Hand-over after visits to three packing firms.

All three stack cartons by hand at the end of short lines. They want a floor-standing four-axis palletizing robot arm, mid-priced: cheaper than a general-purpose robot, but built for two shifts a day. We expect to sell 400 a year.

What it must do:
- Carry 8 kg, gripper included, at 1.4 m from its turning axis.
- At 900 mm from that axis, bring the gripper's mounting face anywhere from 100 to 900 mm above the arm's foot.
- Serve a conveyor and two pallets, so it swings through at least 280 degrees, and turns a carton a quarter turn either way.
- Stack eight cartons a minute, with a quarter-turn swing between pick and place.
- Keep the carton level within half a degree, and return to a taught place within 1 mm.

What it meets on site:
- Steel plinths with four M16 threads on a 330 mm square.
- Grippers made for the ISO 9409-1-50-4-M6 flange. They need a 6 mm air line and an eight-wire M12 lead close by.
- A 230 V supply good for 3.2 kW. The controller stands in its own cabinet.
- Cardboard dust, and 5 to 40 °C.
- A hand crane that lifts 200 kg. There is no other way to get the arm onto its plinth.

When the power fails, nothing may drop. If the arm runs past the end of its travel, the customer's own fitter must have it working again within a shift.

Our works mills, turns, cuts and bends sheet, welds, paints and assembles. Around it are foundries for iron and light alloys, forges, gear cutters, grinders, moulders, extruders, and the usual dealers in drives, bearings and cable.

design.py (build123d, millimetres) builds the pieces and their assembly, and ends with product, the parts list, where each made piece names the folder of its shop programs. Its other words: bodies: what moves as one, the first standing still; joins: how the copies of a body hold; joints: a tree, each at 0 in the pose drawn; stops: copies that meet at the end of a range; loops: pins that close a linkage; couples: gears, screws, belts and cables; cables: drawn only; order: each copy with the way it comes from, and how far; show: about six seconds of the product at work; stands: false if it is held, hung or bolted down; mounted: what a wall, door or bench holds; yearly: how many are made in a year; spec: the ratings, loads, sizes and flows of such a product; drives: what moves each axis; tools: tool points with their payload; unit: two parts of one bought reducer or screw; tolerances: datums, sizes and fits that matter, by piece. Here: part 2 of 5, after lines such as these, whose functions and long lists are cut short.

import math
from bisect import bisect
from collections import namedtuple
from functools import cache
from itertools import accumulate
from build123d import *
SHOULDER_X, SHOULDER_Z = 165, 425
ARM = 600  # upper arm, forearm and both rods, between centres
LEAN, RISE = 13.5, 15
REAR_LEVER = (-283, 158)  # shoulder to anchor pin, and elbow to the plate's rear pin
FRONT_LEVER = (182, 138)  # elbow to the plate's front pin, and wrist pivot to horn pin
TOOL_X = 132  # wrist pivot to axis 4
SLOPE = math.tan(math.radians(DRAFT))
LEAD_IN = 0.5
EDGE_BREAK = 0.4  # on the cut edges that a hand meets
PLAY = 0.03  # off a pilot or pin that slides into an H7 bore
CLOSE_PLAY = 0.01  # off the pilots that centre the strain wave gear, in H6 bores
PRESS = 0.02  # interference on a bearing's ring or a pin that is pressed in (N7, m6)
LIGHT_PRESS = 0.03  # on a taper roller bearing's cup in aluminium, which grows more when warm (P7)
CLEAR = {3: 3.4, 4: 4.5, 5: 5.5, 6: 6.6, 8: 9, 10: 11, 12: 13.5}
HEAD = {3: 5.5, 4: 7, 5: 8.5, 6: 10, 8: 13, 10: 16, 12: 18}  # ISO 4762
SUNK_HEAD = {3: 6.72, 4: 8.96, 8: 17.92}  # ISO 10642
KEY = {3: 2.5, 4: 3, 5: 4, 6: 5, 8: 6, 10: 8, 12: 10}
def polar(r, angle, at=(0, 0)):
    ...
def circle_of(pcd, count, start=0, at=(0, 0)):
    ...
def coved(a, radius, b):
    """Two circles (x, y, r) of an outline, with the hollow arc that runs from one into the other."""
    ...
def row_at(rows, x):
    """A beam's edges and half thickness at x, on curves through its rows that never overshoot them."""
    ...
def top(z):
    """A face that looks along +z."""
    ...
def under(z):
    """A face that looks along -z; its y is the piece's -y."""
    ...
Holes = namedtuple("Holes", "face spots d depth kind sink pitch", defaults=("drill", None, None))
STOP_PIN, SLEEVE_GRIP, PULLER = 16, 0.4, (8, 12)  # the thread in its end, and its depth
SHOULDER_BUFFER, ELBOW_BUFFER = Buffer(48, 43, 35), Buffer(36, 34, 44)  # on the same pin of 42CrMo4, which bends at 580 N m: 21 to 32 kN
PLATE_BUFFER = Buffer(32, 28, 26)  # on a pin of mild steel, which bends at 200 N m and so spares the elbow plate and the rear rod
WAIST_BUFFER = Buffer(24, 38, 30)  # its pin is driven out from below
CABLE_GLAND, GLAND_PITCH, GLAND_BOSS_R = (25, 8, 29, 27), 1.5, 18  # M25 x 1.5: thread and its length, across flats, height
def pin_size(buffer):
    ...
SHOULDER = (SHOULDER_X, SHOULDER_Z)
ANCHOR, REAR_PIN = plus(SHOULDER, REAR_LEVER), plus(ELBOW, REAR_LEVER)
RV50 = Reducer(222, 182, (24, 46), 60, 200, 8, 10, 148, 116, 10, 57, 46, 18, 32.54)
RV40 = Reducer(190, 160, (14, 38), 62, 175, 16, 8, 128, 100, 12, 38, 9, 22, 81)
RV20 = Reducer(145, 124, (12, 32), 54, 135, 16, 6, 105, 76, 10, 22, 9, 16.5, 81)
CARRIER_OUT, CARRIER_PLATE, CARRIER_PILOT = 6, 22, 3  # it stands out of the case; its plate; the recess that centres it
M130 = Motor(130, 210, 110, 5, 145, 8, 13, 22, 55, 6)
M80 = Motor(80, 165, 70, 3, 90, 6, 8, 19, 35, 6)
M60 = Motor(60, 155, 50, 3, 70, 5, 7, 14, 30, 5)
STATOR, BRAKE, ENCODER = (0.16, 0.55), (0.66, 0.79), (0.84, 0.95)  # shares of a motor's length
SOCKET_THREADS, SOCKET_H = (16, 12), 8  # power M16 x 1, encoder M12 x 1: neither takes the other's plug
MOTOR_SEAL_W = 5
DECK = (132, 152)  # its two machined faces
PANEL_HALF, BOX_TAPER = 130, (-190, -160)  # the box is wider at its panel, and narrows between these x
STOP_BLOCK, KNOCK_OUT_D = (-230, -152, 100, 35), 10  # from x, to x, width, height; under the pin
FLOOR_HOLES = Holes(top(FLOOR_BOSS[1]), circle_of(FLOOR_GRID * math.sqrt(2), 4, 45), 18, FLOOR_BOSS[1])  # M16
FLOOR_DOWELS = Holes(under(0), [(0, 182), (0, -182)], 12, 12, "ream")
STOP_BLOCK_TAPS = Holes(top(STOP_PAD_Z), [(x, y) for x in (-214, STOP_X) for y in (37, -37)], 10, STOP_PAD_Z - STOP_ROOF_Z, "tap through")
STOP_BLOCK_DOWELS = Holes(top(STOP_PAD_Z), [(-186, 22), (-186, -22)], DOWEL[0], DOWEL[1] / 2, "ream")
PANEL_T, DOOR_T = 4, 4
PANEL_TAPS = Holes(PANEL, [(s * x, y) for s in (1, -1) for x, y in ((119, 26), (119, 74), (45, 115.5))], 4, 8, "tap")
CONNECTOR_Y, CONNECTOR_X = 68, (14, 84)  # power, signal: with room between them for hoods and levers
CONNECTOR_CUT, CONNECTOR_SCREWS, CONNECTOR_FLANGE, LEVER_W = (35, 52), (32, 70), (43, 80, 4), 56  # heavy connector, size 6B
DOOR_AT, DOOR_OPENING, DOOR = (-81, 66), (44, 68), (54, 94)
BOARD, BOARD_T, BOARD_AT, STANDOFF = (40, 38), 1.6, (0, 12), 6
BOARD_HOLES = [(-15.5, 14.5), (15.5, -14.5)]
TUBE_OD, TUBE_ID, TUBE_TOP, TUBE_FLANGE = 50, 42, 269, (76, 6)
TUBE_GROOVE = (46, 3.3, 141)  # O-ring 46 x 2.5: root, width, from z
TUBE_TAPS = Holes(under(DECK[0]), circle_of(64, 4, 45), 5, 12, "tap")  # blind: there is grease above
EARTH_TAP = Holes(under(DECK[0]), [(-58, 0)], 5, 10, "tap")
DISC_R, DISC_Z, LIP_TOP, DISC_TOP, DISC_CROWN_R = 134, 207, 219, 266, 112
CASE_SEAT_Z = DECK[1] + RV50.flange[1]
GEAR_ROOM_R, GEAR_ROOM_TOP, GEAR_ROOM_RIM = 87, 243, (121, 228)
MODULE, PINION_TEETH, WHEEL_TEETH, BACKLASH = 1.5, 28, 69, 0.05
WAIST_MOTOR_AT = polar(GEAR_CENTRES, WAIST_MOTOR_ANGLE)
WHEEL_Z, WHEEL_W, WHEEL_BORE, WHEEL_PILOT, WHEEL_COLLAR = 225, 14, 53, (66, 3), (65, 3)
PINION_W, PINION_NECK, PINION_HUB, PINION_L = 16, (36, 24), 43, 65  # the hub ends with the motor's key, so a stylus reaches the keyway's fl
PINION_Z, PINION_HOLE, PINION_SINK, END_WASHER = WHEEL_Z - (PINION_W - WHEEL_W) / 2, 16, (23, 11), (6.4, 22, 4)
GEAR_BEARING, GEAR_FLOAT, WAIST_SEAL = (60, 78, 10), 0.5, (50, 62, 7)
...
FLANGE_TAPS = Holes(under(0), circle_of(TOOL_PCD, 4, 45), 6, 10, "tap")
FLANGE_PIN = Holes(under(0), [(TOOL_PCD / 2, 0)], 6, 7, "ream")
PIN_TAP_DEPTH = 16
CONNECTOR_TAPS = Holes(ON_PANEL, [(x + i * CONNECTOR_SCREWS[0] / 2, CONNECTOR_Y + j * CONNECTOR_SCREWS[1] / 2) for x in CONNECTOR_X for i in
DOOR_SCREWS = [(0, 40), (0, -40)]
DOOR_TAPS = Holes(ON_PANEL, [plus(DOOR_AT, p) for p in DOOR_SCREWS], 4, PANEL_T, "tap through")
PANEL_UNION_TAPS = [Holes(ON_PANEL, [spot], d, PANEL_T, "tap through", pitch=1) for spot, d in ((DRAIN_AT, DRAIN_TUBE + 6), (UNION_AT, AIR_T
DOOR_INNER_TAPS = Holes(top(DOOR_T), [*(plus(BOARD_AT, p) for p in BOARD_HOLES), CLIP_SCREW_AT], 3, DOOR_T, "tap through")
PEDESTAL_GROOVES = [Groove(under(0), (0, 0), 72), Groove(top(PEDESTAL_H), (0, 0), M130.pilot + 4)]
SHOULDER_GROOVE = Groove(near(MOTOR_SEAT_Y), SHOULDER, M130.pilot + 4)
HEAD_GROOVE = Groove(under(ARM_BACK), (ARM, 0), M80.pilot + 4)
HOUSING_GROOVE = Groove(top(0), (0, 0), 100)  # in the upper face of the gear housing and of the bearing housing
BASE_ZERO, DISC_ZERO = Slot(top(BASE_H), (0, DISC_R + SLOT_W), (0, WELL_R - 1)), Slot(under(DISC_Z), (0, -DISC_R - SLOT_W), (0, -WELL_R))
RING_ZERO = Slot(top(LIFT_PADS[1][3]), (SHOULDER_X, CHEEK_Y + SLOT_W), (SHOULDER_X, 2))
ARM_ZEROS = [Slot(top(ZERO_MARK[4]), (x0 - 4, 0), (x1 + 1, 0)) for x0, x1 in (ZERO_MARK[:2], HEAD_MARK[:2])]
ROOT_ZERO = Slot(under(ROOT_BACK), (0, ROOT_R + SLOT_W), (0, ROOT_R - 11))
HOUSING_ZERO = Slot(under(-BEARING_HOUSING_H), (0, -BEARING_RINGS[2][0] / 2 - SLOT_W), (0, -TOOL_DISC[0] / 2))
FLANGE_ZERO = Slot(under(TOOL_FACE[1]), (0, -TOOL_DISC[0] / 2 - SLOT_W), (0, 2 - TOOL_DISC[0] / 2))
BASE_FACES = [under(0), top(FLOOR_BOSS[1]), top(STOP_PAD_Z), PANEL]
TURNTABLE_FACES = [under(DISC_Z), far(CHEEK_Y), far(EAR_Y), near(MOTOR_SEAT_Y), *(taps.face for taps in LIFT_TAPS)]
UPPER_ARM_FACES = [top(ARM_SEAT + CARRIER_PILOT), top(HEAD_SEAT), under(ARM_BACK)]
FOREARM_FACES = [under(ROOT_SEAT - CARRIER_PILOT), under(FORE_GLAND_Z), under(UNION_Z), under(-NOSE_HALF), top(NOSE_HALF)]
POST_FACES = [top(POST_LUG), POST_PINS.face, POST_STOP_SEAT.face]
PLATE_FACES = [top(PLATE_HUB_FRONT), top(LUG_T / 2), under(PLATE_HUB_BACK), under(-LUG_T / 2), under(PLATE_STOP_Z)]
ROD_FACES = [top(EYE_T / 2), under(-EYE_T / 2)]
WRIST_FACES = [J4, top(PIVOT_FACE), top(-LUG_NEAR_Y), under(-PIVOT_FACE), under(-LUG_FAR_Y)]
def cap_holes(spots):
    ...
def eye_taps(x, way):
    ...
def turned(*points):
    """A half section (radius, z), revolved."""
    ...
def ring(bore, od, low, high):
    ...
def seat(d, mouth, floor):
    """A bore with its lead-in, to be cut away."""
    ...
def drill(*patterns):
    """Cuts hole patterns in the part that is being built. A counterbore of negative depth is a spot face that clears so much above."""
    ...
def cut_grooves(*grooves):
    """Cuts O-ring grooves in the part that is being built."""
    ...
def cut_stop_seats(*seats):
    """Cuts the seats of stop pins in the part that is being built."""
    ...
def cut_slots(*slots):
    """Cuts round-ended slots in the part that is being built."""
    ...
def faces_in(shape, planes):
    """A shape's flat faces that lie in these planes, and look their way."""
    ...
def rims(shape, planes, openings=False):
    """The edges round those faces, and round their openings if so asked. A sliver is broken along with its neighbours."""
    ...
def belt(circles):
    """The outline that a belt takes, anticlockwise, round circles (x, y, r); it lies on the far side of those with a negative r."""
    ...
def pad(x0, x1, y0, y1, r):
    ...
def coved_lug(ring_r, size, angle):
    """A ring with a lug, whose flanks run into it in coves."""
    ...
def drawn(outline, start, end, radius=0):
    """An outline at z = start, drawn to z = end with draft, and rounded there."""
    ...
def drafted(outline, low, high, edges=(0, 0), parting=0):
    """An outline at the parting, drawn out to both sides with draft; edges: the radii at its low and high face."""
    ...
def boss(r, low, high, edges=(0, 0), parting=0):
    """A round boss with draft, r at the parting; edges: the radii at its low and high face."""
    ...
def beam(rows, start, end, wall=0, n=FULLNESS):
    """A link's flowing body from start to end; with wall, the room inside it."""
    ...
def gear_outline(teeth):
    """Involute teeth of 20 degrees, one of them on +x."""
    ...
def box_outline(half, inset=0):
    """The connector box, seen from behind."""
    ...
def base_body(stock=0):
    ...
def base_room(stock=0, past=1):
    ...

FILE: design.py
def make_base():
    with BuildPart() as base:
        add(base_body())
        add(base_room(), mode=Mode.SUBTRACT)
        chamfer(rims(base, BASE_FACES, openings=True), EDGE_BREAK)
        add(seat(RV50.carrier, DECK[1] + CARRIER_PILOT, DECK[1]), mode=Mode.SUBTRACT)
        add(seat(TUBE_OD, DECK[0], DECK[1] + 1), mode=Mode.SUBTRACT)
        drill(FLOOR_HOLES, FLOOR_DOWELS, DECK_HOLES, TUBE_TAPS, EARTH_TAP, STOP_BLOCK_TAPS, STOP_BLOCK_DOWELS, PANEL_TAPS, BASE_CLIP_TAPS, DRAIN_TAP, DRAIN_WAY)
        cut_slots(DRAIN_CHANNEL, BASE_ZERO)
    return base.part


def ear_buttress():
    """Behind the ring the ear spreads along its rim, and swells round the stop's pin."""
    heels = [(*polar(RING_R - 5, a), 6) for a in (-16, 16)]
    return Rot(0, 0, EAR_ANGLE) * belt([heels[0], (EAR_STOP_R, 0, STOP_BOSS_R - 1), heels[1], (0, 0, 12 - RING_R)])


def turntable_body(stock=0):
    low = DISC_Z - stock
    with BuildPart() as web:  # it flares out of the disc, up to the ring
        with Locations(near(0)):
            add(drafted(belt([(80, 240, 10), (250, 240, 10), (250, 340, 10), (SHOULDER_X, SHOULDER_Z - 6, RING_R - 5)]), -WEB_Y[1], -WEB_Y[0], (5, 8)))
        add(turned((0, 226), (DISC_R - 4, 226), (DISC_R + 116, 340), (DISC_R + 196, 440), (0, 440)), mode=Mode.INTERSECT)
    with BuildPart() as cheek:  # built flat: z is the product's -y
        with Locations(SHOULDER):
            add(boss(RING_R + 2, -CHEEK_Y + 3, -RING_Y, (4, 4)))
        hub, cove, sole = RV40.od / 2 + 4, 4, 370
        heel = (SHOULDER_X - math.sqrt((hub + cove) ** 2 - (SHOULDER_Z - sole + cove) ** 2), sole - cove, -cove)
        add(drafted(belt([(-10, sole + 12, 12), heel, *coved((*SHOULDER, hub), cove, (110, 508, 20)), (-10, 454, 14)]), -CHEEK_Y - stock, 0))  # carries the reducer and the anchor post
        for x0, x1, z0, z1, _ in LIFT_PADS:
            lug = drawn(pad(x0, x1, z0, z1 + 3, 2), 0, 1 - CHEEK_Y)
            add(lug if stock else lug.split(Plane.XZ.offset(-z1)))
        with Locations(SHOULDER):
            add(drafted(coved_lug(RING_R, EAR, EAR_ANGLE), -CHEEK_Y + 8, 6, (0, 2)))
            add(drawn(ear_buttress(), 0, -EAR_Y - stock))
        with Locations(SHOULDER):
            add(boss(RECESS_R, -MOTOR_SEAT_Y - 3, 1 - RING_Y, (8, 0), 1 - RING_Y), mode=Mode.SUBTRACT)
            add(boss(90, -MOTOR_SEAT_Y - 4, -MOTOR_SEAT_Y + stock, parting=-MOTOR_SEAT_Y - 4))
        fillet(cheek.faces().sort_by(Axis.Z)[-1].inner_wires().edges(), 1)
    with BuildPart() as dog_lug:  # its back slopes up to the disc
        tip, wide, root_z, tip_z = DOG_LUG
        with Locations(near(0)):
            add(drafted(belt([(DISC_R - 10, low - 4, 3), (tip - 3, low - 4, 3), (tip - 3, tip_z - 3, 3), (DISC_R - 10, root_z - 3, 3)]), -wide / 2, wide / 2))
        split(bisect_by=top(low))
    with BuildPart() as table:
        with BuildSketch(Plane.XZ) as disc:
            Polygon((0, CASE_SEAT_Z - stock), (RV50.od / 2 + 1 + stock, CASE_SEAT_Z - stock), (RV50.od / 2 + 1 + stock, low), (DISC_R, low), (DISC_R, LIP_TOP), (DISC_R - 3, LIP_TOP + 3),
                    (DISC_R - 3, 246), (DISC_CROWN_R + 6, DISC_TOP), (0, DISC_TOP), align=None)
            fillet(disc.vertices().sort_by_distance((DISC_R - 3, 246, 0))[0], 25)
            fillet(disc.vertices().sort_by_distance((DISC_CROWN_R + 6, DISC_TOP, 0))[0], 12)
        revolve(axis=Axis.Z)
        for s in (1, -1):  # its top falls away from the parting
            split(bisect_by=Plane((0, 0, DISC_TOP), z_dir=(0, s * SLOPE, 1)), keep=Keep.BOTTOM)
        add(dog_lug.part)
        with Locations(near(0)):
            with Locations(WAIST_OUTLET.spots[0]):  # the vent's boss is cast with a bevel, since the disc stands in a chamfer mill's way
                r, face = VENT_BOSS[0] / 2, -VENT_BOSS[1]
                neck = r - (face - 1 - DISC_CROWN_R) * SLOPE
                add(turned((0, DISC_CROWN_R), (r, DISC_CROWN_R), (neck, face - 1), (neck - 1 - stock, face + stock), (0, face + stock)))
            add(drafted(pad(POINTER[0], 6 - DISC_R, POINTER[2], POINTER[3], 1.5), -POINTER[1] / 2, POINTER[1] / 2))
            add(cheek.part)
        add(web.part - near(0).location * Pos(*SHOULDER) * ring(0, 2 * RECESS_R + 10, -99, 99))
    return table.part


def turntable_rooms(stock=0, past=1):
    """The waist's gear room, and the shoulder's grease room."""
    low, (rim, shelf) = CASE_SEAT_Z - past, GEAR_ROOM_RIM
    waist = turned((0, low), (GEAR_ROOM_R, low), (GEAR_ROOM_R, shelf - 3), (GEAR_ROOM_R + 3, shelf), (rim - 3, shelf), (rim, shelf + 3), (rim, GEAR_ROOM_TOP - 2), (rim - 5, GEAR_ROOM_TOP + 3), (55, GEAR_ROOM_TOP + 3),
                   (52 - stock, GEAR_ROOM_TOP - stock), (WAIST_SEAL[1] / 2 - 3, GEAR_ROOM_TOP - stock), (WAIST_SEAL[1] / 2 - 3, DISC_TOP + past), (0, DISC_TOP + past))
    r, end, wide, pilot = SHOULDER_ROOM[0] / 2, -SHOULDER_ROOM[1], SHOULDER_ROOM[2] / 2, M130.pilot / 2 - 3
    shoulder = turned((0, -CHEEK_Y - past), (r + 2, -CHEEK_Y - past), (r + 2, -5), (r + 5, -2), (wide - 5, -2), (wide, 3), (wide, end + 4), (wide - 4, end + 8), (r + 14, end + 8), (r + 6, end), (pilot, end),
                      (pilot, past - MOTOR_SEAT_Y), (0, past - MOTOR_SEAT_Y))
    return [waist + Pos(*WAIST_MOTOR_AT) * ring(0, PINION_POCKET + 4, PINION_POCKET_Z, GEAR_ROOM_TOP), near(0).location * Pos(*SHOULDER) * shoulder]


def make_turntable():
    with BuildPart() as table:
        add(turntable_body())
        chamfer(rims(table, TURNTABLE_FACES), EDGE_BREAK)
        add(turntable_rooms(), mode=Mode.SUBTRACT)
        add(seat(RV50.spigot, CASE_SEAT_Z, DECK[1] + RV50.length + 1), mode=Mode.SUBTRACT)
        add(seat(GEAR_BEARING[1], GEAR_ROOM_TOP, GEAR_SEAT_Z), mode=Mode.SUBTRACT)  # this bearing floats
        add(ring(0, GEAR_RELIEF[0], GEAR_ROOM_TOP, GEAR_SEAT_Z + GEAR_RELIEF[1]), mode=Mode.SUBTRACT)
        add(seat(WAIST_SEAL[1], GEAR_SEAT_Z + GEAR_RELIEF[1], DISC_TOP + 1), mode=Mode.SUBTRACT)
        with BuildSketch(near(PEDESTAL_SEAT_Y)):
            with Locations((WAIST_MOTOR_AT[0], PEDESTAL_Z + 10)):
                SlotCenterToCenter(PEDESTAL_NECK, 20)
        extrude(amount=DISC_R, mode=Mode.SUBTRACT)
        with Locations(WAIST_MOTOR_AT):
            add(ring(0, PINION_POCKET, GEAR_ROOM_TOP, DISC_TOP), mode=Mode.SUBTRACT)
        with Locations(near(0).location * Pos(*SHOULDER)):
            add(seat(RV40.spigot, -CHEEK_Y, RV40.length + 2 - SHOULDER_OUT_Y), mode=Mode.SUBTRACT)
            add(seat(M130.pilot, -MOTOR_SEAT_Y, -SHOULDER_ROOM[1] - 1), mode=Mode.SUBTRACT)
        drill(WAIST_CASE_TAPS, DOG_TAPS, DOG_DOWEL_HOLES, PEDESTAL_TAPS, *LIP_TAPS, SHOULDER_CASE_TAPS, SHOULDER_MOTOR_TAPS, POST_TAPS, POST_DOWEL_HOLES)
        drill(WAIST_OUTLET, WAIST_VENT, SHOULDER_OUTLET, *DISC_CLIP_TAPS, *LIFT_TAPS)
        chamfer([edge for face in faces_in(table, [taps.face for taps in LIFT_TAPS]) for edge in face.inner_wires().edges()], EDGE_BREAK)
        cut_stop_seats(EAR_SEAT)
        cut_slots(DISC_ZERO, RING_ZERO)
        cut_grooves(SHOULDER_GROOVE)
    return table.part


def anchor_post_body(stock=0):
    x0, x1 = ANCHOR[0] - POST_W / 2 - 3, ANCHOR[0] + POST_W / 2 - 3
    with BuildPart() as post:
        add(drafted(belt([(x0 + 35, POST_FOOT_Z + 35, 35), (POST_END_X - 12, POST_FOOT_Z + 18, 12), (POST_END_X - 12, POST_ARM_Z - 12, 12), (x1 + 12, POST_ARM_Z + 6, -12), (ANCHOR[0] - 3, ANCHOR[1] - 30, POST_W / 2)]), POST_BACK + 2, 0, (4, 0)))
        add(drafted(belt([(x0 + 7, POST_STEP_Z + 6, 6), (x1 - 7, POST_STEP_Z + 6, 6), (ANCHOR[0] - 2, ANCHOR[1] - 12, POST_W / 2 - 1)]), 0, POST_LUG - 3, (0, 4)))
        add(drafted(belt([(x0 + 22, POST_FOOT_Z + 34, 12), (x0 + 17, POST_STEP_Z + 20, 14)]), 0, 18, (0, 5)))  # rib
        add(drafted(pad(-21, POST_END_X - 2, POST_FOOT_Z + 9, POST_ARM_Z - 5, 10), POST_BACK + 1, 3 + stock))
        extrude(faces_in(post, [under(POST_BACK + 1)]), 1 + stock, taper=45)  # the screws' pad is cast with a bevel, since the stop's boss stands in a chamfer mill's way
        with Locations(ANCHOR):
            add(boss(EYE_R, POST_BACK + 4, POST_LUG + stock))
        with Locations(REAR_STOP):
            add(boss(STOP_BOSS_R, POST_PARTING_Y - EAR_Y - stock, 0))
    return post.part


def make_anchor_post():
    with BuildPart() as post:
        add(anchor_post_body())
        chamfer(rims(post, POST_FACES), EDGE_BREAK)
        with Locations(ANCHOR):
            add(seat(ROD_BEARING[0], POST_LUG, POST_BACK), mode=Mode.SUBTRACT)
            r, floor = RETAINER[0] / 2 + 1, POST_LUG - LUG_T
            add(turned((0, POST_BACK), (r + 4 + LEAD_IN, POST_BACK), (r, POST_BACK + 4 + LEAD_IN), (r, floor), (0, floor)), mode=Mode.SUBTRACT)  # the retainer's room, with a chamfered mouth
        drill(POST_HOLES, POST_PINS)
        cut_stop_seats(POST_STOP_SEAT)
    return post.part


def upper_arm_body(stock=0):
    with BuildPart() as arm:
        add(beam(UPPER_ROWS, 0, ARM))
        add(boss(HUB_R, ARM_BACK - stock, ARM_SEAT - 2, (0, 5)))
        add(boss(RV40.carrier / 2 + 9, 0, ARM_SEAT + CARRIER_PILOT + stock))
        add(drafted(coved_lug(HUB_R - 2, STOP_LUG, STOP_LUG_ANGLE - 90 - LEAN), *STOP_LUG_Z, (2, 2)))
        with Locations((ARM, 0)):
            add(boss(HEAD_R, ARM_BACK - stock, HEAD_SEAT + stock))
        with Locations(Plane((WRIST_PORT_X, 0, 0), z_dir=(0, 1, 0))):
            add(boss(PORT_D / 2 + 5, WRIST_PORT_Y - 7, WRIST_PORT_Y, (0, 1), WRIST_PORT_Y - 7))
        with Locations(MOTOR_GLAND_AT):
            add(boss(GLAND_BOSS_R, ARM_BACK - stock, -26, parting=-26))
        with Locations(ELBOW_STOP):
            add(boss(PIN_BOSS_R, 20, HEAD_SEAT + stock, parting=20))
        x0, x1, groove, half, high = ZERO_MARK
        for block in ((x0, x1, groove, half), (x0, x1, -half, -groove), HEAD_MARK):
            add(drafted(pad(*block, 3), ARM_SEAT - 9, high, (0, 1.5), ARM_SEAT - 9))
        add(drafted(pad(CONDUIT_X - 14, CONDUIT_X + 14, -54, 50, 5), 10, HEAD_SEAT + stock, parting=10))
    return arm.part


def upper_arm_rooms(stock=0, past=1):
    """The hollow beam with the shoulder's recess, and the elbow's grease room."""
    floor, back = ARM_SEAT - HUB_WEB, ARM_BACK - past
    with BuildPart() as room:
        add(beam(UPPER_ROWS, HUB_R + 2, ARM_ROOM_END, ARM_WALL))
        add(drafted(pad(ELBOW_STOP[0] - PIN_BOSS_R, ARM, -HEAD_R, ELBOW_STOP[1] + PIN_BOSS_R, 12), ARM_BACK, HEAD_SEAT), mode=Mode.SUBTRACT)  # solid round the stop pin
        add(turned((0, back), (HUB_RECESS_R, back), (HUB_RECESS_R - 1, floor + 2), (HUB_RECESS_R - 6, floor + 2), (HUB_RECESS_R - 8 - stock, floor - stock), (0, floor - stock)))
        with BuildSketch(Plane.YZ.offset(HUB_RECESS_R - 14)):
            with Locations((0, -2)):
                SlotOverall(70, 32)
        extrude(amount=HUB_R - HUB_RECESS_R + 24)
        with Locations(MOTOR_GLAND_AT):
            add(ring(0, GLAND_CORE, back - stock, 0))
        with Locations(Plane((WRIST_PORT_X, 0, 0), z_dir=(0, 1, 0))):
            add(ring(0, PORT_D, 0, WRIST_PORT_Y + past))
    r, pilot = RV20.spigot / 2 - 3, M80.pilot / 2 - 3
    head = turned((0, back), (pilot, back), (pilot, HEAD_ROOM[1]), (HEAD_ROOM[0] / 2, HEAD_ROOM[1]), (r, HEAD_SEAT), (r, HEAD_SEAT + past), (0, HEAD_SEAT + past))
    return [room.part, Pos(ARM, 0) * head]


def make_upper_arm():
    with BuildPart() as arm:
        add(upper_arm_body())
        chamfer(rims(arm, UPPER_ARM_FACES), EDGE_BREAK)
        add(upper_arm_rooms(), mode=Mode.SUBTRACT)
        add(seat(RV40.carrier, ARM_SEAT + CARRIER_PILOT, ARM_SEAT), mode=Mode.SUBTRACT)
        with Locations((ARM, 0)):
            add(seat(RV20.spigot, HEAD_SEAT, HEAD_SEAT + RV20.flange[1] - RV20.length - 2), mode=Mode.SUBTRACT)
            add(seat(M80.pilot, ARM_BACK, HEAD_ROOM[1] + 1), mode=Mode.SUBTRACT)
        drill(HUB_HOLES, COVER_TAPS, HEAD_CASE_TAPS, HEAD_MOTOR_TAPS, SHOULDER_GREASE, HEAD_GREASE, CLIP_TAPS, HUB_CLIP_TAP, MOTOR_GLAND_TAP)
        cut_stop_seats(HEAD_STOP_SEAT)
        cut_slots(*ARM_ZEROS)
        cut_grooves(HEAD_GROOVE)
    return arm.part


def striker(k, grow=0):
    half = STRIKER_W[k] / 2 + grow
    return Rot(0, 0, STRIKER_ANGLES[k]) * pad(ROOT_R - 1 - grow, ELBOW_LUG[0] + grow, -half, half, 4 + grow)


def forearm_body(stock=0):
    with BuildPart() as arm:
        add(beam(FORE_ROWS, 0, ARM))
        add(boss(ROOT_R, ROOT_BACK, ROOT_FRONT, (4, 4)))
        add(boss(RV20.carrier / 2 + 9, ROOT_SEAT - CARRIER_PILOT - stock, 0))
        add(drafted(coved_lug(ROOT_R - 1, ELBOW_LUG, ELBOW_LUG_ANGLE), *ELBOW_LUG_Z, (0, 2)))
        add(drawn(Rot(0, 0, HANG_LUG_ANGLE) * pad(ROOT_R - 8, ELBOW_STOP_R + 6, -HANG_LUG_W / 2, HANG_LUG_W / 2, 4), 0, HANG_LUG_Z, 2))
        add(drawn(pad(-ROOT_PORT[1], -RV20.carrier / 2, -10, 10, 4), 0, ROOT_SEAT + 1, 2))  # round the grease outlet
        add([drawn(striker(k), 0, STRIKER_END, 2) for k in (0, 1)])
        spread, foot = STRIKER_FOOT
        add(drawn(striker(1, spread), 0, foot))
        extrude(top(foot) * striker(1, spread + foot * SLOPE), -spread - 1, taper=45)
        with Locations(LOOP_GLAND_AT, WRIST_GLAND_AT):
            add(boss(GLAND_BOSS_R, FORE_GLAND_Z - stock, -27, parting=-27))
        with Locations((ARM, 0)):
            add(boss(NOSE_R, 6 - NOSE_HALF, NOSE_HALF - 6, (3, 3)))
            add(boss(23, -NOSE_HALF - stock, NOSE_HALF + stock))
        with Locations(*UNION_TAPS.spots):
            add(boss(13, UNION_Z - stock, -20, parting=-20))
    return arm.part


def forearm_room(stock=0, past=1):
    with BuildPart() as room:
        add(beam(FORE_ROWS, ROOT_R - 1, FORE_ROOM_END, ARM_WALL))
        r = ELBOW_FLANGE[0] / 2 + 2
        add(turned((0, ROOT_FLOOR + stock), (r - stock, ROOT_FLOOR + stock), (r + 3, ROOT_FLOOR - 3), (ROOT_RECESS_R - 5, ROOT_FLOOR - 3), (ROOT_RECESS_R - 1.5, ROOT_FLOOR), (ROOT_RECESS_R, ROOT_FRONT + 1),
                   (ROOT_RECESS_R, ROOT_FRONT + 1 + past), (0, ROOT_FRONT + 1 + past)))
        rib = Rot(0, 0, 270 - RISE) * pad(ROOT_RECESS_R - 9, ROOT_R - 4, -4, 4, 3)
        add(drafted(rib, ROOT_FLOOR - 6, ROOT_FRONT - 3, parting=ROOT_FLOOR - 6), mode=Mode.SUBTRACT)
        with BuildSketch(Plane.YZ.offset(ROOT_RECESS_R - 12)):
            SlotOverall(60, 32)
        extrude(amount=34)
        add(drafted(striker(1, -2), ROOT_BACK, -ROOT_BACK), mode=Mode.SUBTRACT)  # a post ties this striker to both walls
        x, length = FORE_PORT
        with BuildSketch(Plane.XZ):
            with Locations((x, 0)):
                SlotOverall(length, PORT_D + 4)
        extrude(amount=past - row_at(FORE_ROWS, x - length / 2)[0])
        with Locations(WRIST_GLAND_AT):
            add(ring(0, GLAND_CORE, FORE_GLAND_Z - stock - past, 0))
    return room.part

def make_forearm():
    with BuildPart() as arm:
        add(forearm_body())
        chamfer([edge for edge in rims(arm, FOREARM_FACES) if edge.is_closed], EDGE_BREAK)  # round the bosses
        add(forearm_room(), mode=Mode.SUBTRACT)
        chamfer(faces_in(arm, [top(ROOT_FRONT)])[0].inner_wires().edges(), LEAD_IN)
        add(seat(RV20.carrier, ROOT_SEAT - CARRIER_PILOT, ROOT_SEAT), mode=Mode.SUBTRACT)
        add(seat(ELBOW_PILOT[0], ROOT_FLOOR, ROOT_FLOOR - ELBOW_PILOT[1] - 1), mode=Mode.SUBTRACT)
        with Locations((ARM, 0)):
            add(seat(WRIST_BEARING[0], NOSE_HALF, -NOSE_HALF - 1), mode=Mode.SUBTRACT)
        drill(ROOT_HOLES, ROOT_OUTLET, *ROOT_WAYS, UNION_TAPS, FORE_GLAND_TAPS)
        cut_slots(ROOT_ZERO)
    return arm.part


def through_window(circles, low, high, waist):
    """A window that opens to both sides of waist, to be cut away."""
    with BuildPart() as window:
        for end in (low, high):
            if end != waist:
                grow = abs(end - waist) * SLOPE
                add(drawn(belt([(x, y, r + grow) for x, y, r in circles]), end, waist))
    return window.part


def elbow_plate_body(stock=0):
    with BuildPart() as plate:
        add(drafted(belt(PLATE_OUTLINE), -PLATE_HALF, PLATE_HALF))
        add(through_window(PLATE_WINDOW, -PLATE_HALF - 1, PLATE_HALF + 1, 0), mode=Mode.SUBTRACT)
        for face in (0, -1):
            fillet(plate.faces().sort_by(Axis.Z)[face].edges(), 3)
        add(boss(PLATE_HUB_R, PLATE_HUB_BACK - stock, PLATE_HUB_FRONT + stock))
        with Locations(REAR_LEVER, FRONT_LEVER):
            add(boss(PLATE_END_R, -LUG_T / 2 - stock, LUG_T / 2 + stock))
        with Locations(RISE_STOP, HANG_STOP):
            add(boss(PLATE_BOSS_R, PLATE_STOP_Z - stock, 0))
    return plate.part


HUB_RIB_Z = PLATE_Y + ROOT_FLOOR + ELBOW_LAND + TAPER[2]  # the rib between the two outer rings, in the plate


def make_elbow_plate():
    with BuildPart() as plate:
        add(elbow_plate_body())
        chamfer(rims(plate, PLATE_FACES), EDGE_BREAK)
        add(seat(TAPER[1] - LIGHT_PRESS, PLATE_HUB_FRONT, HUB_RIB_Z + HUB_RIB[1]), mode=Mode.SUBTRACT)
        add(ring(0, HUB_RIB[0], PLATE_HUB_BACK, PLATE_HUB_FRONT), mode=Mode.SUBTRACT)
        add(ring(0, TAPER[1] - LIGHT_PRESS, PLATE_HUB_BACK, HUB_RIB_Z), mode=Mode.SUBTRACT)
        add(seat(ELBOW_SEAL[1], PLATE_HUB_BACK, PLATE_HUB_BACK + ELBOW_SEAL[2] + 0.5), mode=Mode.SUBTRACT)
        with Locations(REAR_LEVER, FRONT_LEVER):
            add(seat(ROD_BEARING[0], LUG_T / 2, 0), mode=Mode.SUBTRACT)
            add(seat(ROD_BEARING[0], -LUG_T / 2, 0), mode=Mode.SUBTRACT)
        drill(PLATE_CAP_TAPS)
        cut_stop_seats(*PLATE_STOP_SEATS)
    return plate.part


def rod_pocket(rows, start, end):
    """The sunk field in a rod's face, which follows its edges, to be cut away."""
    _, rim, deep, run = ROD_POCKET
    with BuildPart() as pocket:
        for z, inset in ((ROD_HALF - deep, run), (ROD_HALF + 0.5, 0)):
            stations = [start + inset + 4 + (end - start - 2 * inset - 8) * k / 8 for k in range(9)]
            lower, upper = ([(x, row_at(rows, x)[k] + s * (rim + inset)) for x in stations] for k, s in ((0, 1), (1, -1)))
            with BuildSketch(top(z)):
                with BuildLine():
                    Spline(*lower)
                    ThreePointArc(lower[-1], (end - inset, (lower[-1][1] + upper[-1][1]) / 2), upper[-1])
                    Spline(*upper[::-1])
                    ThreePointArc(upper[0], (start + inset, (lower[0][1] + upper[0][1]) / 2), lower[0])
                make_face()
        loft(ruled=True)
        fillet(pocket.faces().sort_by(Axis.Z)[0].edges(), 2)
    return pocket.part


def rod_neck(rows, x, way):
    """The coves that blend a rod into its eye at x."""
    long, cove, half, edge = ROD_NECK
    low, high, _ = row_at(rows, x + way * long)
    middle = (x + way * long, (low + high) / 2)
    eye, neck = (x, 0, EYE_R - 0.5), (*middle, (high - low) / 2 * long / math.hypot(long, middle[1]) - 0.5)
    return drafted(belt([*coved(eye, cove, neck), coved(neck, cove, eye)[1]]), -half, half, (edge, edge))


def rod_body(edges, band_x, stock=0):
    rows = [(*row, ROD_HALF) for row in edges]
    pockets = [rod_pocket(rows, *ends) for ends in ((ROD_POCKET[0], band_x - BAND_W / 2), (band_x + BAND_W / 2, ARM - ROD_POCKET[0]))]
    with BuildPart() as rod:
        add(beam(rows, 0, ARM, n=5))
        add([rod_neck(rows, 0, 1), rod_neck(rows, ARM, -1)])
        add(pockets + [pocket.mirror(Plane.XY) for pocket in pockets], mode=Mode.SUBTRACT)
        with Locations((0, 0), (ARM, 0)):
            add(boss(EYE_R, -EYE_T / 2 - stock, EYE_T / 2 + stock))
    return rod.part


def rear_rod_body(stock=0):
    return rod_body(REAR_ROWS, REAR_BAND_X, stock)


def front_rod_body(stock=0):
    return rod_body(FRONT_ROWS, FRONT_BAND_X, stock)


REAR_EYES, FRONT_EYES = [(0, 1), (ARM, -1)], [(0, 1), (ARM, 1)]  # each eye's x, and the side of its cap


def bored_rod(body, eyes):
    with BuildPart() as rod:
        add(body)
        chamfer(rims(rod, ROD_FACES), EDGE_BREAK)
        for x, way in eyes:
            with Locations((x, 0)):
                add(seat(ROD_BEARING[1] - PRESS, way * EYE_T / 2, way * (EYE_LIP - EYE_T / 2)), mode=Mode.SUBTRACT)
                add(ring(0, LIP_D, -EYE_T, EYE_T), mode=Mode.SUBTRACT)
            drill(eye_taps(x, way))
    return rod.part


def make_rear_rod():
    return bored_rod(rear_rod_body(), REAR_EYES)


def make_front_rod():
    return bored_rod(front_rod_body(), FRONT_EYES)


def wrist_body_body(stock=0):
    with BuildPart() as near_cheek:
        add(drafted(belt(WRIST_OUTLINE), CHEEK_IN, CHEEK_OUT, parting=CHEEK_IN))
        add(through_window(WRIST_WINDOW, CHEEK_IN, CHEEK_OUT + 1, CHEEK_IN), mode=Mode.SUBTRACT)
        fillet(near_cheek.faces().sort_by(Axis.Z)[-1].edges(), 2.5)
    with BuildPart() as wrist:
        add(near_cheek.part)
        add(drafted(belt(FAR_OUTLINE), -CHEEK_OUT, -CHEEK_IN, (2.5, 0), -CHEEK_IN))
        with BuildSketch(top(-CHEEK_IN)):
            add(pad(TOOL_X - WRIST_HALF + 1, TOOL_X + WRIST_HALF - 1, WRIST_BOTTOM - 6, WRIST_FLOOR - 3, 3))
        extrude(amount=2 * CHEEK_IN)
        with BuildSketch(J4.offset(WRIST_BOTTOM - WRIST_FLOOR + 4)):
            Circle(MOTOR_PAD_D / 2 + 4)
        extrude(amount=-4 - stock, taper=45)  # the motor's pad is cast with a bevel, since no chamfer mill comes between the cheeks
        add(boss(PIVOT_BOSS_R, CHEEK_IN, PIVOT_FACE + stock, parting=CHEEK_IN))
        add(boss(PIVOT_BOSS_R, -PIVOT_FACE - stock, -CHEEK_IN, parting=-CHEEK_IN))
        with Locations(FRONT_LEVER):
            add(boss(PLATE_END_R - 1, -LUG_FAR_Y - stock, -LUG_NEAR_Y + stock, parting=CHEEK_IN))
        split(bisect_by=J4.offset(stock), keep=Keep.BOTTOM)
    return wrist.part


def make_wrist_body():
    with BuildPart() as wrist:
        add(wrist_body_body())
        chamfer(rims(wrist, WRIST_FACES), EDGE_BREAK)
        add(seat(WRIST_BEARING[1] - PRESS, PIVOT_FACE, WRIST_RACE_Z), mode=Mode.SUBTRACT)
        add(seat(WRIST_BEARING[1], -PIVOT_FACE, WRIST_CAP_SEAT + LEAD_IN - PIVOT_FACE), mode=Mode.SUBTRACT)
        add(seat(FLOATING_BEARING[1], WRIST_CAP_SEAT + LEAD_IN - PIVOT_FACE, PIVOT_FACE), mode=Mode.SUBTRACT)
        with Locations(FRONT_LEVER):
            add(seat(ROD_BEARING[0], -LUG_NEAR_Y, 0), mode=Mode.SUBTRACT)
        with Locations(J4):
            add(seat(GEAR_SPIGOT[0], 0, -GEAR_ROOM), mode=Mode.SUBTRACT)
            add(ring(0, M60.pilot, WRIST_BOTTOM - WRIST_FLOOR, 0), mode=Mode.SUBTRACT)
            add(ring(0, MOTOR_REBATE, WRIST_BOTTOM - WRIST_FLOOR, WRIST_BOTTOM - WRIST_FLOOR + THIN_DEPTH), mode=Mode.SUBTRACT)
        drill(HOUSING_TAPS, TOOL_MOTOR_TAPS, *WRIST_CAP_TAPS, CHEEK_CLIP_TAPS, TOOL_OUTLET, TOOL_VENT)
    return wrist.part


# ---- Turned and milled pieces. A section is (radius, z) round the piece.
def tube_section():
    r, bore, (root, wide, z) = TUBE_OD / 2 - PLAY / 2, TUBE_ID / 2, TUBE_GROOVE
    z, end, low = z - DECK[0], TUBE_TOP - DECK[0], -TUBE_FLANGE[1]
    return [(bore + 1.5, low), (TUBE_FLANGE[0] / 2, low), (TUBE_FLANGE[0] / 2, 0), (r, 0), (r, z), (root / 2, z), (root / 2, z + wide), (r, z + wide), (r, end - 3), (r - 1, end), (bore + 1.5, end), (bore, end - 1.5), (bore, low + 1.5)]


def make_centre_tube():
    with BuildPart() as tube:
        add(turned(*tube_section()))
        drill(TUBE_HOLES)
    return tube.part


def wheel_section(grind=0):
    tip, hub, end = MODULE * (WHEEL_TEETH + 2) / 2, (GEAR_BEARING[0] + PRESS) / 2 + grind, WHEEL_W + WHEEL_COLLAR[1] + GEAR_BEARING[2] - 0.5
    collar, pilot = WHEEL_W + WHEEL_COLLAR[1], WHEEL_PILOT[0] / 2 - grind
    return [(pilot + LEAD_IN, 0), (tip, 0), (tip, WHEEL_W), (WHEEL_COLLAR[0] / 2, WHEEL_W), (WHEEL_COLLAR[0] / 2, collar), (hub, collar), (hub, end - 1), (hub - 1, end), (WHEEL_BORE / 2, end),
            (WHEEL_BORE / 2, WHEEL_PILOT[1]), (pilot, WHEEL_PILOT[1]), (pilot, LEAD_IN)]


def cut_teeth(teeth, width):
    """Cuts the gaps of a spur gear from z = 0 up, in the part that is being built."""
    with BuildSketch() as gaps:
        Circle(MODULE * (teeth + 4) / 2)
        add(gear_outline(teeth), mode=Mode.SUBTRACT)
    extrude(gaps.sketch, width, mode=Mode.SUBTRACT)


def make_waist_wheel():
    with BuildPart() as wheel:
        add(turned(*wheel_section()))
        cut_teeth(WHEEL_TEETH, WHEEL_W)
        drill(WHEEL_HOLES)
    return wheel.part


def pinion_section():
    tip, hub, bore = MODULE * (PINION_TEETH + 2) / 2, PINION_HUB / 2, M130.shaft / 2
    neck, long = PINION_NECK[0] / 2, PINION_NECK[1]  # the hob runs out here
    hole, sink, deep = PINION_HOLE / 2, PINION_SINK[0] / 2, PINION_SINK[1]
    return [(sink, 0), (tip, 0), (tip, PINION_W), (neck, PINION_W), (neck, PINION_W + long), (hub, PINION_W + long), (hub, PINION_L - 1), (hub - 1, PINION_L), (bore + LEAD_IN, PINION_L), (bore, PINION_L - LEAD_IN),
            (bore, PINION_SEAT), (hole, PINION_SEAT), (hole, deep), (sink, deep)]


def keyway(m, low, high):
    """The hub's way for a motor's key (DIN 6885), on +x, to be cut away."""
    return Solid.make_box(m.shaft / 2 + m.key / 2 - 0.2, m.key, high - low, Plane((0, -m.key / 2, low)))


def make_waist_pinion():
    with BuildPart() as pinion:
        add(turned(*pinion_section()))
        cut_teeth(PINION_TEETH, PINION_W)
        add(keyway(M130, 0, PINION_L), mode=Mode.SUBTRACT)
    return pinion.part


def make_motor_pedestal():
    side, thick = PEDESTAL_PLATE
    r = PINION_POCKET / 2 - PLAY / 2
    with BuildPart() as pedestal:
        with BuildSketch(top(PEDESTAL_H)):
            RectangleRounded(side, side, 14)
        extrude(amount=-thick)
        fillet(pedestal.faces().sort_by(Axis.Z)[0].edges(), PEDESTAL_ROUND)
        chamfer(rims(pedestal, [top(PEDESTAL_H)]), EDGE_BREAK)
        add(turned((0, -PEDESTAL_SPIGOT), (r - LEAD_IN, -PEDESTAL_SPIGOT), (r, LEAD_IN - PEDESTAL_SPIGOT), (r, 0), (PEDESTAL_NECK / 2, 0), (PEDESTAL_NECK / 2, PEDESTAL_H - thick), (0, PEDESTAL_H - thick)))
        add(seat(M130.pilot, PEDESTAL_H, PEDESTAL_H - M130.spigot - 1), mode=Mode.SUBTRACT)
        Hole(PEDESTAL_BORE / 2)
        drill(PEDESTAL_HOLES, PEDESTAL_MOTOR_TAPS, PEDESTAL_GREASE)
        cut_grooves(*PEDESTAL_GROOVES)
    return pedestal.part


def make_stop_block():
    x0, x1, wide, high = STOP_BLOCK
    with BuildPart() as block:
        extrude(pad(x0, x1, -wide / 2, wide / 2, 5), high)
        drill(BLOCK_HOLES)
        chamfer(rims(block, [top(high)], openings=True) + rims(block, [under(0)]), EDGE_BREAK)
        drill(BLOCK_PINS, BLOCK_KNOCK_OUT)
        cut_stop_seats(BLOCK_SEAT)
    return block.part


def plain_pin_section(d, length):
    r, c = d / 2, round(d / 10, 1)
    return [(0, 0), (r - c, 0), (r, c), (r, length - c), (r - c, length), (0, length)]


def make_waist_stop_pin():
    return turned(*plain_pin_section(*pin_size(WAIST_BUFFER)))


def stop_pin(buffer):
    d, long = pin_size(buffer)
    with BuildPart() as pin:
        add(turned(*plain_pin_section(d, long)))
        drill(Holes(top(long), [(0, 0)], *PULLER, "tap"))
    return pin.part


def make_long_stop_pin():
    return stop_pin(SHOULDER_BUFFER)


def make_stop_pin():
    return stop_pin(PLATE_BUFFER)


def make_stop_dog():
    x0, step, x1, wide, high, tongue = DOG
    with BuildPart() as dog:
        extrude(pad(x0, x1, -wide / 2, wide / 2, 4), -high)
        with BuildSketch():
            with Locations((x1, 0)):
                Rectangle(2 * (x1 - step), 2 * wide)
        extrude(amount=tongue - high, mode=Mode.SUBTRACT)
        drill(DOG_HOLES, DOG_PINS)
    return dog.part


def elbow_shaft_section():
    pilot, journal, land, (m, _, long) = ELBOW_PILOT[0] / 2 - PLAY / 2, TAPER[0] / 2, ELBOW_SEAL[0] / 2, ELBOW_THREAD
    (flange, t), low, neck = ELBOW_FLANGE, -ELBOW_PILOT[1], ELBOW_LAND + 2 * TAPER[2] + HUB_RIB[1] - 3
    end = neck + 3 + long
    return [(0, low), (pilot - LEAD_IN, low), (pilot, low + LEAD_IN), (pilot, 0), (flange / 2, 0), (flange / 2, t), (land + 3, t), (land, t + 3), (land, ELBOW_LAND - 3), (land - 1, ELBOW_LAND), (journal, ELBOW_LAND),
            (journal, neck), (m / 2 - 1.2, neck), (m / 2 - 1.2, neck + 3), (m / 2, neck + 3), (m / 2, end - 1), (m / 2 - 1, end), (0, end)]


def make_elbow_shaft():
    with BuildPart() as shaft:
        add(turned(*elbow_shaft_section()))
        drill(ELBOW_SHAFT_HOLES)
    return shaft.part


def cap_section(d, bore, recess, reach=1.9):
    """A cap whose spigot enters a bearing's seat, and stops 0.1 short of its outer ring."""
    r = bore / 2 - 2 * PLAY
    return [(0, recess), (r - 3, recess), (r - 3, -reach), (r - LEAD_IN, -reach), (r, LEAD_IN - reach), (r, 0), (d / 2, 0), (d / 2, CAP_T - 0.8), (d / 2 - 0.8, CAP_T), (0, CAP_T)]


CAPS = {"rod": (ROD_CAP_D, ROD_BEARING[1], 3), "wrist": (WRIST_CAP_D, WRIST_BEARING[1], 4.6), "elbow": (ELBOW_CAP_D, TAPER[1], 3)}


def pivot_cap(kind, spots):
    with BuildPart() as cap:
        add(turned(*cap_section(*CAPS[kind])))
        drill(cap_holes(spots))
    return cap.part


def make_rod_cap():
    return pivot_cap("rod", ROD_CAP_SCREWS)


def make_wrist_cap():
    return pivot_cap("wrist", WRIST_CAP_SCREWS)


def make_elbow_cap():
    return pivot_cap("elbow", ELBOW_CAP_SCREWS)


def pin_section(d, head, journal, length):
    """A headed pin along -z; past its journal it slides."""
    r, slim = d / 2, d / 2 - PLAY / 2
    step = [(slim, -journal - 0.5), (r, -journal)] if journal else [(slim, 0)]
    return [(0, -length), (slim - 1, -length), (slim, 1 - length), *step, *([(r, 0)] if journal else []), (head[0] / 2, 0), (head[0] / 2, head[1] - LEAD_IN), (head[0] / 2 - LEAD_IN, head[1]), (0, head[1])]


ROD_PIN_L = 2 * ROD_BEARING[2] + EYE_LIP + EYE_GAP + LUG_T - 1
WRIST_SHAFT_L = 2 * WRIST_RACE_Z + WRIST_BEARING[2] + FLOATING_BEARING[2] - 1
PINS = {"rod": (ROD_BEARING[0], PIN_HEAD, 2 * ROD_BEARING[2], ROD_PIN_L), "wrist": (WRIST_BEARING[0], WRIST_HEAD, WRIST_BEARING[2], WRIST_SHAFT_L)}


def headed_pin(kind):
    with BuildPart() as pin:
        add(turned(*pin_section(*PINS[kind])))
        drill(Holes(under(-PINS[kind][3]), [(0, 0)], 8, PIN_TAP_DEPTH, "tap"))
    return pin.part


def make_rod_pin():
    return headed_pin("rod")


def make_wrist_shaft():
    return headed_pin("wrist")


SPACERS = {"rod": (ROD_BEARING[0] + 0.2, PIN_HEAD[0], EYE_LIP + EYE_GAP), "wrist": (WRIST_BEARING[0] + 0.2, WRIST_HEAD[0], WRIST_RACE_Z - NOSE_HALF)}


def make_rod_spacer():
    bore, od, long = SPACERS["rod"]
    return ring(bore, od, 0, long)


def make_wrist_spacer():
    bore, od, long = SPACERS["wrist"]
    with BuildPart() as spacer:
        add(ring(bore, od, 0, long))
        add(ring(bore, WRIST_COLLAR[0], 0, WRIST_COLLAR[1]))
    return spacer.part


def washer_section(d, thick):
    """An end plate for a countersunk M8."""
    r, sunk = CLEAR[8] / 2, SUNK_HEAD[8] / 2
    return [(r, 0), (d / 2, 0), (d / 2, thick - 0.8), (d / 2 - 0.8, thick), (sunk, thick), (r, thick - sunk + r)]


def make_pin_retainer():
    return turned(*washer_section(*RETAINER))


def make_wrist_end_plate():
    return turned(*washer_section(*WRIST_WASHER))


def gear_housing_section():
    (d1, h1), (d2, _) = GEAR_RINGS
    up, down, low, c = (GEAR_SPIGOT[0] - CLOSE_PLAY) / 2, (CR_OD - CLOSE_PLAY) / 2, -GEAR_HOUSING_H, LEAD_IN
    foot = low - BEARING_SUNK + 0.5
    return [(CUP_ROOM / 2, foot), (down - c, foot), (down, foot + c), (down, low), (d2 / 2 - EDGE_BREAK, low), (d2 / 2, low + EDGE_BREAK), (d2 / 2, -h1), (d1 / 2 - 1, -h1), (d1 / 2, 1 - h1), (d1 / 2, -1.5), (d1 / 2 - 1.5, 0), (up, 0), (up, GEAR_SPIGOT[1] - c),
            (up - c, GEAR_SPIGOT[1]), (SW_OD / 2 + c, GEAR_SPIGOT[1]), (SW_OD / 2, GEAR_SPIGOT[1] - c), (SW_OD / 2, SPLINE_SEAT), (CUP_ROOM / 2, SPLINE_SEAT)]


def make_gear_housing():
    with BuildPart() as housing:
        add(turned(*gear_housing_section()))
        drill(GEAR_HOUSING_HOLES, SPLINE_TAPS, TOOL_GREASE, TOOL_GREASE_WAY)
        cut_grooves(HOUSING_GROOVE)
    return housing.part


def bearing_housing_section():
    (d1, h1), (d2, h2), (d3, _) = BEARING_RINGS
    low, floor, seal, c = -BEARING_HOUSING_H, -BEARING_SUNK - CR_B, TOOL_SEAL[1] / 2, LEAD_IN
    bore, e = CR_PITCH / 2 + CR_ROLLER / 2, EDGE_BREAK
    return [(seal + c, low), (d3 / 2 - 1, low), (d3 / 2, low + 1), (d3 / 2, -h1 - h2), (d2 / 2 - 1, -h1 - h2), (d2 / 2, 1 - h1 - h2), (d2 / 2, -h1), (d1 / 2 - e, -h1), (d1 / 2, e - h1), (d1 / 2, -e), (d1 / 2 - e, 0),
            (CR_OD / 2 + c, 0), (CR_OD / 2, -c), (CR_OD / 2, floor), (bore, floor), (bore, low + TOOL_SEAL[2] + 0.5), (seal, low + TOOL_SEAL[2] + 0.5), (seal, low + c)]


def make_bearing_housing():
    with BuildPart() as housing:
        add(turned(*bearing_housing_section()))
        drill(BEARING_HOUSING_HOLES, BEARING_TAPS)
        cut_grooves(HOUSING_GROOVE)
        cut_slots(HOUSING_ZERO)
    return housing.part


def output_hub_section():
    low, up, c = (CR_D - CLOSE_PLAY) / 2, (SW_BORE - CLOSE_PLAY) / 2, LEAD_IN
    return [(0, -4), (low - c, -4), (low, c - 4), (low, 0), (HUB_D / 2, 0), (HUB_D / 2, HUB_H - 1.5), (SW_BOSS / 2, HUB_H - 1.5), (SW_BOSS / 2, HUB_H), (up, HUB_H), (up, HUB_H + 3 - c), (up - c, HUB_H + 3), (0, HUB_H + 3)]


def make_output_hub():
    with BuildPart() as hub:
        add(turned(*output_hub_section()))
        drill(OUTPUT_HOLES, OUTPUT_TAPS)
    return hub.part


def tool_flange_section():
    (face, high), (disc, thick), (recess, deep) = TOOL_FACE, TOOL_DISC, TOOL_RECESS
    neck, pilot, c, e = TOOL_SEAL[0] / 2, CR_D / 2 - PLAY / 2, LEAD_IN, EDGE_BREAK
    return [(0, deep), (recess / 2, deep), (recess / 2, c), (recess / 2 + c, 0), (face / 2 - c, 0), (face / 2, c), (face / 2, high), (disc / 2 - e, high), (disc / 2, high + e), (disc / 2, high + thick - e),
            (disc / 2 - e, high + thick), (neck, high + thick), (neck, FLANGE_H - 3), (neck - 1.5, FLANGE_H), (pilot, FLANGE_H), (pilot, FLANGE_H + 4 - c), (pilot - c, FLANGE_H + 4), (0, FLANGE_H + 4)]


def make_tool_flange():
    with BuildPart() as flange:  # ISO 9409-1-50-4-M6
        add(turned(*tool_flange_section()))
        drill(FLANGE_HOLES, FLANGE_SEALS, FLANGE_TAPS, FLANGE_PIN)
        cut_slots(FLANGE_ZERO)
    return flange.part


# ---- Sheet and board
def panel_outline():
    with BuildSketch() as panel:
        add(box_outline(PANEL_HALF, 3))
        with Locations(*((x, CONNECTOR_Y) for x in CONNECTOR_X)):
            RectangleRounded(*CONNECTOR_CUT, 2, mode=Mode.SUBTRACT)
        with Locations(DOOR_AT):
            RectangleRounded(*DOOR_OPENING, 3, mode=Mode.SUBTRACT)
        with Locations(*PANEL_TAPS.spots):
            Circle(CLEAR[4] / 2, mode=Mode.SUBTRACT)
    return panel.sketch


def make_connector_panel():
    with BuildPart() as panel:
        extrude(panel_outline(), PANEL_T, dir=(0, 0, 1))
        drill(CONNECTOR_TAPS, DOOR_TAPS, *PANEL_UNION_TAPS)
    return panel.part


def door_outline():
    with BuildSketch() as door:
        RectangleRounded(*DOOR, 10)
        with Locations(*DOOR_SCREWS):
            Circle(CLEAR[4] / 2, mode=Mode.SUBTRACT)
    return door.sketch


def make_battery_cover():
    with BuildPart() as door:
        extrude(door_outline(), DOOR_T)
        drill(DOOR_INNER_TAPS)
    return door.part


def cover_outline():
    with BuildSketch() as cover:
        Circle(COVER_R)
        Circle(GROMMET[0] / 2, mode=Mode.SUBTRACT)
        with Locations(*SHOULDER_GREASE.spots):
            Circle(COVER_PLUG[0] / 2, mode=Mode.SUBTRACT)
        with Locations(*COVER_TAPS.spots):
            Circle(CLEAR[4] / 2, mode=Mode.SUBTRACT)
    return cover.sketch


def make_shoulder_cover():
    with BuildPart() as cover:
        extrude(cover_outline(), COVER_T)
    return cover.part


def cup_washer_outline():
    with BuildSketch() as washer:
        Circle(SW_BOSS / 2)
        Circle(SW_BORE / 2, mode=Mode.SUBTRACT)
        with Locations(*CUP_SCREWS):
            Circle(CLEAR[CUP_SCREW] / 2, mode=Mode.SUBTRACT)
    return washer.sketch


def make_cup_washer():
    with BuildPart() as washer:
        extrude(cup_washer_outline(), CUP_WASHER_T)
    return washer.part


def make_battery_board():
    with BuildPart() as board:
        with BuildSketch():
            Rectangle(*BOARD)
            with Locations(*((-x, y) for x, y in BOARD_HOLES)):
                Circle(1.6, mode=Mode.SUBTRACT)
        extrude(amount=BOARD_T)
    return board.part


# ---- Bought pieces
def hex_socket(af, z, deep):
    with BuildSketch(top(z)) as socket:
        RegularPolygon(af / 2, 6, major_radius=False)
    extrude(socket.sketch, -deep, mode=Mode.SUBTRACT)


@cache
def make_cap_screw(d, length):
    r, head, c = d / 2, HEAD[d] / 2, min(0.12 * d, 0.6)
    with BuildPart() as screw:
        add(turned((0, -length), (r - c, -length), (r, c - length), (r, 0), (head, 0), (head, 0.9 * d), (0.9 * head, d), (0, d)))
        hex_socket(KEY[d], d, 0.55 * d)
    return screw.part

@cache
def make_sunk_screw(d, length):
    r, head = d / 2, SUNK_HEAD[d] / 2
    with BuildPart() as screw:
        add(turned((0, -length), (0.8 * r, -length), (r, 0.1 * d - length), (r, r - head), (head, 0), (0, 0)))
        hex_socket(0.63 * d, 0, 0.44 * d)
    return screw.part


M12_WASHER, EARTH_WASHER = (13, 24, 2.5), (5.3, 10, 0.6)


def make_washer(bore, od, thick):
    return ring(bore, od, 0, thick)


def make_outlet_plug():
    with BuildPart() as plug:  # its taper is left out
        add(turned((0, -8), (3.4, -8), (4, -7.4), (4, -0.6), (3.4, 0), (0, 0)))
        hex_socket(4, 0, 4)
    return plug.part


def make_dowel(d, length):
    return turned(*plain_pin_section(d, length))


def make_stop_buffer(buffer):
    return ring(STOP_PIN - SLEEVE_GRIP, buffer.od, 0, buffer.length)


def bearing_ring(size, outer, split=0.32):
    """A ball bearing's inner ring, or its outer ring with balls and seals."""
    bore, od, wide = size
    r = bore / 2 + split * (od - bore) / 2
    if not outer:
        return ring(bore, 2 * r, 0, wide)
    lip = od / 2 - 0.25 * (od - bore) / 2
    return turned((r + 0.05, 0.3), (lip, 0.3), (lip, 0), (od / 2, 0), (od / 2, wide), (lip, wide), (lip, wide - 0.3), (r + 0.05, wide - 0.3))


def grooved_bearing_ring(size, outer):
    """A deep-groove bearing, whose balls hold its two rings together."""
    bore, od, wide = size
    pitch, ball = (bore + od) / 4, 0.28 * (od - bore) / 2
    with BuildPart() as race:  # the row of balls is drawn as one ridge
        add(bearing_ring(size, outer))
        with Locations((0, 0, wide / 2)):
            Torus(pitch, ball if outer else ball + 0.05, mode=Mode.ADD if outer else Mode.SUBTRACT)
    return race.part


def make_taper_outer_ring():
    _, od, _, wide = TAPER
    return turned((22.1, 0), (od / 2 - 1, 0), (od / 2, 1), (od / 2, wide), (25.8, wide))


def make_taper_inner_ring():
    bore, _, wide, cup = TAPER
    return turned((bore / 2, 0), (17.5, 0), (17.5, 2), (22.62, 2), (25.75, cup), (25.2, cup + 2), (20.5, cup + 2), (20.5, wide), (bore / 2 + 1, wide), (bore / 2, wide - 1))  # the rollers are drawn as one cone


def make_lip_seal(size, lip_in=0):
    d, od, w = size
    r, h = d / 2, (od - d) / 2
    case = [(0.93, 0), (1, 0.1), (1, 0.9), (0.93, 1), (0.76, 1), (0.72, 0.95), (0.72, 0.28)]
    lip = [(0.3, 0.28), (0.25, 0.42), (0.36, 0.6), (0.36, 0.88), (0.3, 0.95), (0.23, 0.95), (0, 0.72), (0.205, 0.28), (0.22, 0)]
    return turned(*((r + a * h, b * w) for a, b in case), *((r + a * w - lip_in * (a == 0), b * w) for a, b in lip))


def make_o_ring(bore, cord):
    with BuildPart() as seal:
        Torus((bore + cord) / 2, cord / 2)
    return seal.part


def make_lock_nut():
    od, face, thick = LOCK_NUT
    with BuildPart() as nut:
        add(turned((ELBOW_THREAD[0] / 2, 0), (face / 2, 0), (od / 2, 2), (od / 2, thick), (ELBOW_THREAD[0] / 2, thick)))
        with PolarLocations(od / 2, 4):
            Box(4, 5, 3 * thick, mode=Mode.SUBTRACT)
    return nut.part


def make_grease_nipple():
    with BuildPart() as nipple:
        add(turned((1.25, -5.5), (2.4, -5.5), (3, -4.9), (3, 3), (2.45, 4.4), (2.45, 5.8), (3.25, 6.8), (3.25, 7.9), (1.6, 10.5), (0, 10.5), (0, 3), (1.25, 3)))
        with BuildSketch():
            RegularPolygon(3.5, 6, major_radius=False)
            Circle(2, mode=Mode.SUBTRACT)
        extrude(amount=3)
    return nipple.part


# The motors' insides, as sold.
def motor_housing(m, sockets, end=None):
    side, long = m.side, m.length
    body_end = end[1] if end else long - 2
    shaft, bore = m.shaft / 2 + 1.5, 0.44 * side
    z = lambda share: round(share * long)
    with BuildPart() as housing:
        with BuildSketch():
            RectangleRounded(side, side, 0.1 * side)
            with Locations(*motor_screws(m)):
                Circle(CLEAR[m.screw] / 2, mode=Mode.SUBTRACT)
        extrude(amount=m.flange)
        with BuildSketch(top(m.flange)):
            Rectangle(side, side)
            with Locations(*circle_of(m.pcd + 0.2 * side, 4, 45)):
                Circle(0.1 * side + HEAD[m.screw] / 2 + 1.5, mode=Mode.SUBTRACT)
        extrude(amount=body_end - m.flange)
        for share in (STATOR[0] - 0.03, STATOR[1] + 0.04, BRAKE[1] + 0.01):  # the seams of end shields and brake housing
            with BuildSketch(top(z(share))):
                Rectangle(side + 2, side + 2)
                Rectangle(side - 1, side - 1, mode=Mode.SUBTRACT)
            extrude(amount=0.8, mode=Mode.SUBTRACT)
        if end:
            with BuildSketch(top(body_end)):
                RectangleRounded(end[0], end[0], 14)
            extrude(amount=long - 2 - body_end)
        add(turned((0, long - 3), (0.27 * side, long - 3), (0.27 * side, long - 1), (0.25 * side, long), (0.16 * side, long), (0.15 * side, long - 1), (0, long - 1)))
        add(turned((0, -m.spigot), (m.pilot / 2 - LEAD_IN, -m.spigot), ((m.pilot - PLAY) / 2, LEAD_IN - m.spigot), ((m.pilot - PLAY) / 2, 0), (0, 0)))
        for socket, d in zip(sockets, SOCKET_THREADS):
            with Locations(socket_at(*socket)):
                add(ring(0, d, -1, SOCKET_H))
        add(ring(0, motor_seal(m)[1], -m.spigot, MOTOR_SEAL_W - m.spigot), mode=Mode.SUBTRACT)
        race, wide = motor_race(m)
        add(turned((0, -m.spigot), (shaft + 0.05, -m.spigot), (shaft + 0.05, 4), (race, 4), (race, 4 + wide), (race + 2, z(STATOR[0]) - 3), (bore, z(STATOR[0]) - 3), (bore, z(STATOR[1]) + 3), (race, z(STATOR[1]) + 3),
                   (race, z(BRAKE[0])), (0.36 * side, z(BRAKE[0])), (0.36 * side, z(BRAKE[1])), (shaft + 2, z(BRAKE[1])), (shaft + 2, z(ENCODER[0])), (0.19 * side + 9, z(ENCODER[0])), (0.19 * side + 9, z(ENCODER[1]) + 2), (0, z(ENCODER[1]) + 2)), mode=Mode.SUBTRACT)
    return housing.part


def socket_at(x, y, z):
    out = (math.copysign(1, x), 0, 0) if abs(x) > abs(y) else (0, math.copysign(1, y), 0)
    return Plane((x, y, z), x_dir=(0, 0, -1), z_dir=out).location


def motor_race(m):
    """The outside radius and the width of a motor's bearings."""
    return m.shaft / 2 + 1.5 + round(0.1 * m.side), round(0.06 * m.length)


def motor_seal(m):
    return m.shaft + 3, m.shaft + 13, MOTOR_SEAL_W


def make_motor_bearing(m):
    race, wide = motor_race(m)
    return ring(m.shaft + 3.06, 2 * race, 0, wide)


def make_motor_stator(m):
    return ring(m.side / 2 + 1, 0.88 * m.side, round(STATOR[0] * m.length), round(STATOR[1] * m.length))


def make_motor_brake(m):
    low, high = (round(s * m.length) for s in BRAKE)
    r, outer = m.shaft / 2 + 2, 0.36 * m.side
    return turned((r, low), (outer, low), (outer, high), (r, high), (r, low + 7.3), (0.8 * outer, low + 7.3), (0.8 * outer, low + 2.7), (r, low + 2.7))


def make_motor_encoder(m):
    return ring(9.2, 0.38 * m.side + 14, *(round(s * m.length) for s in ENCODER))
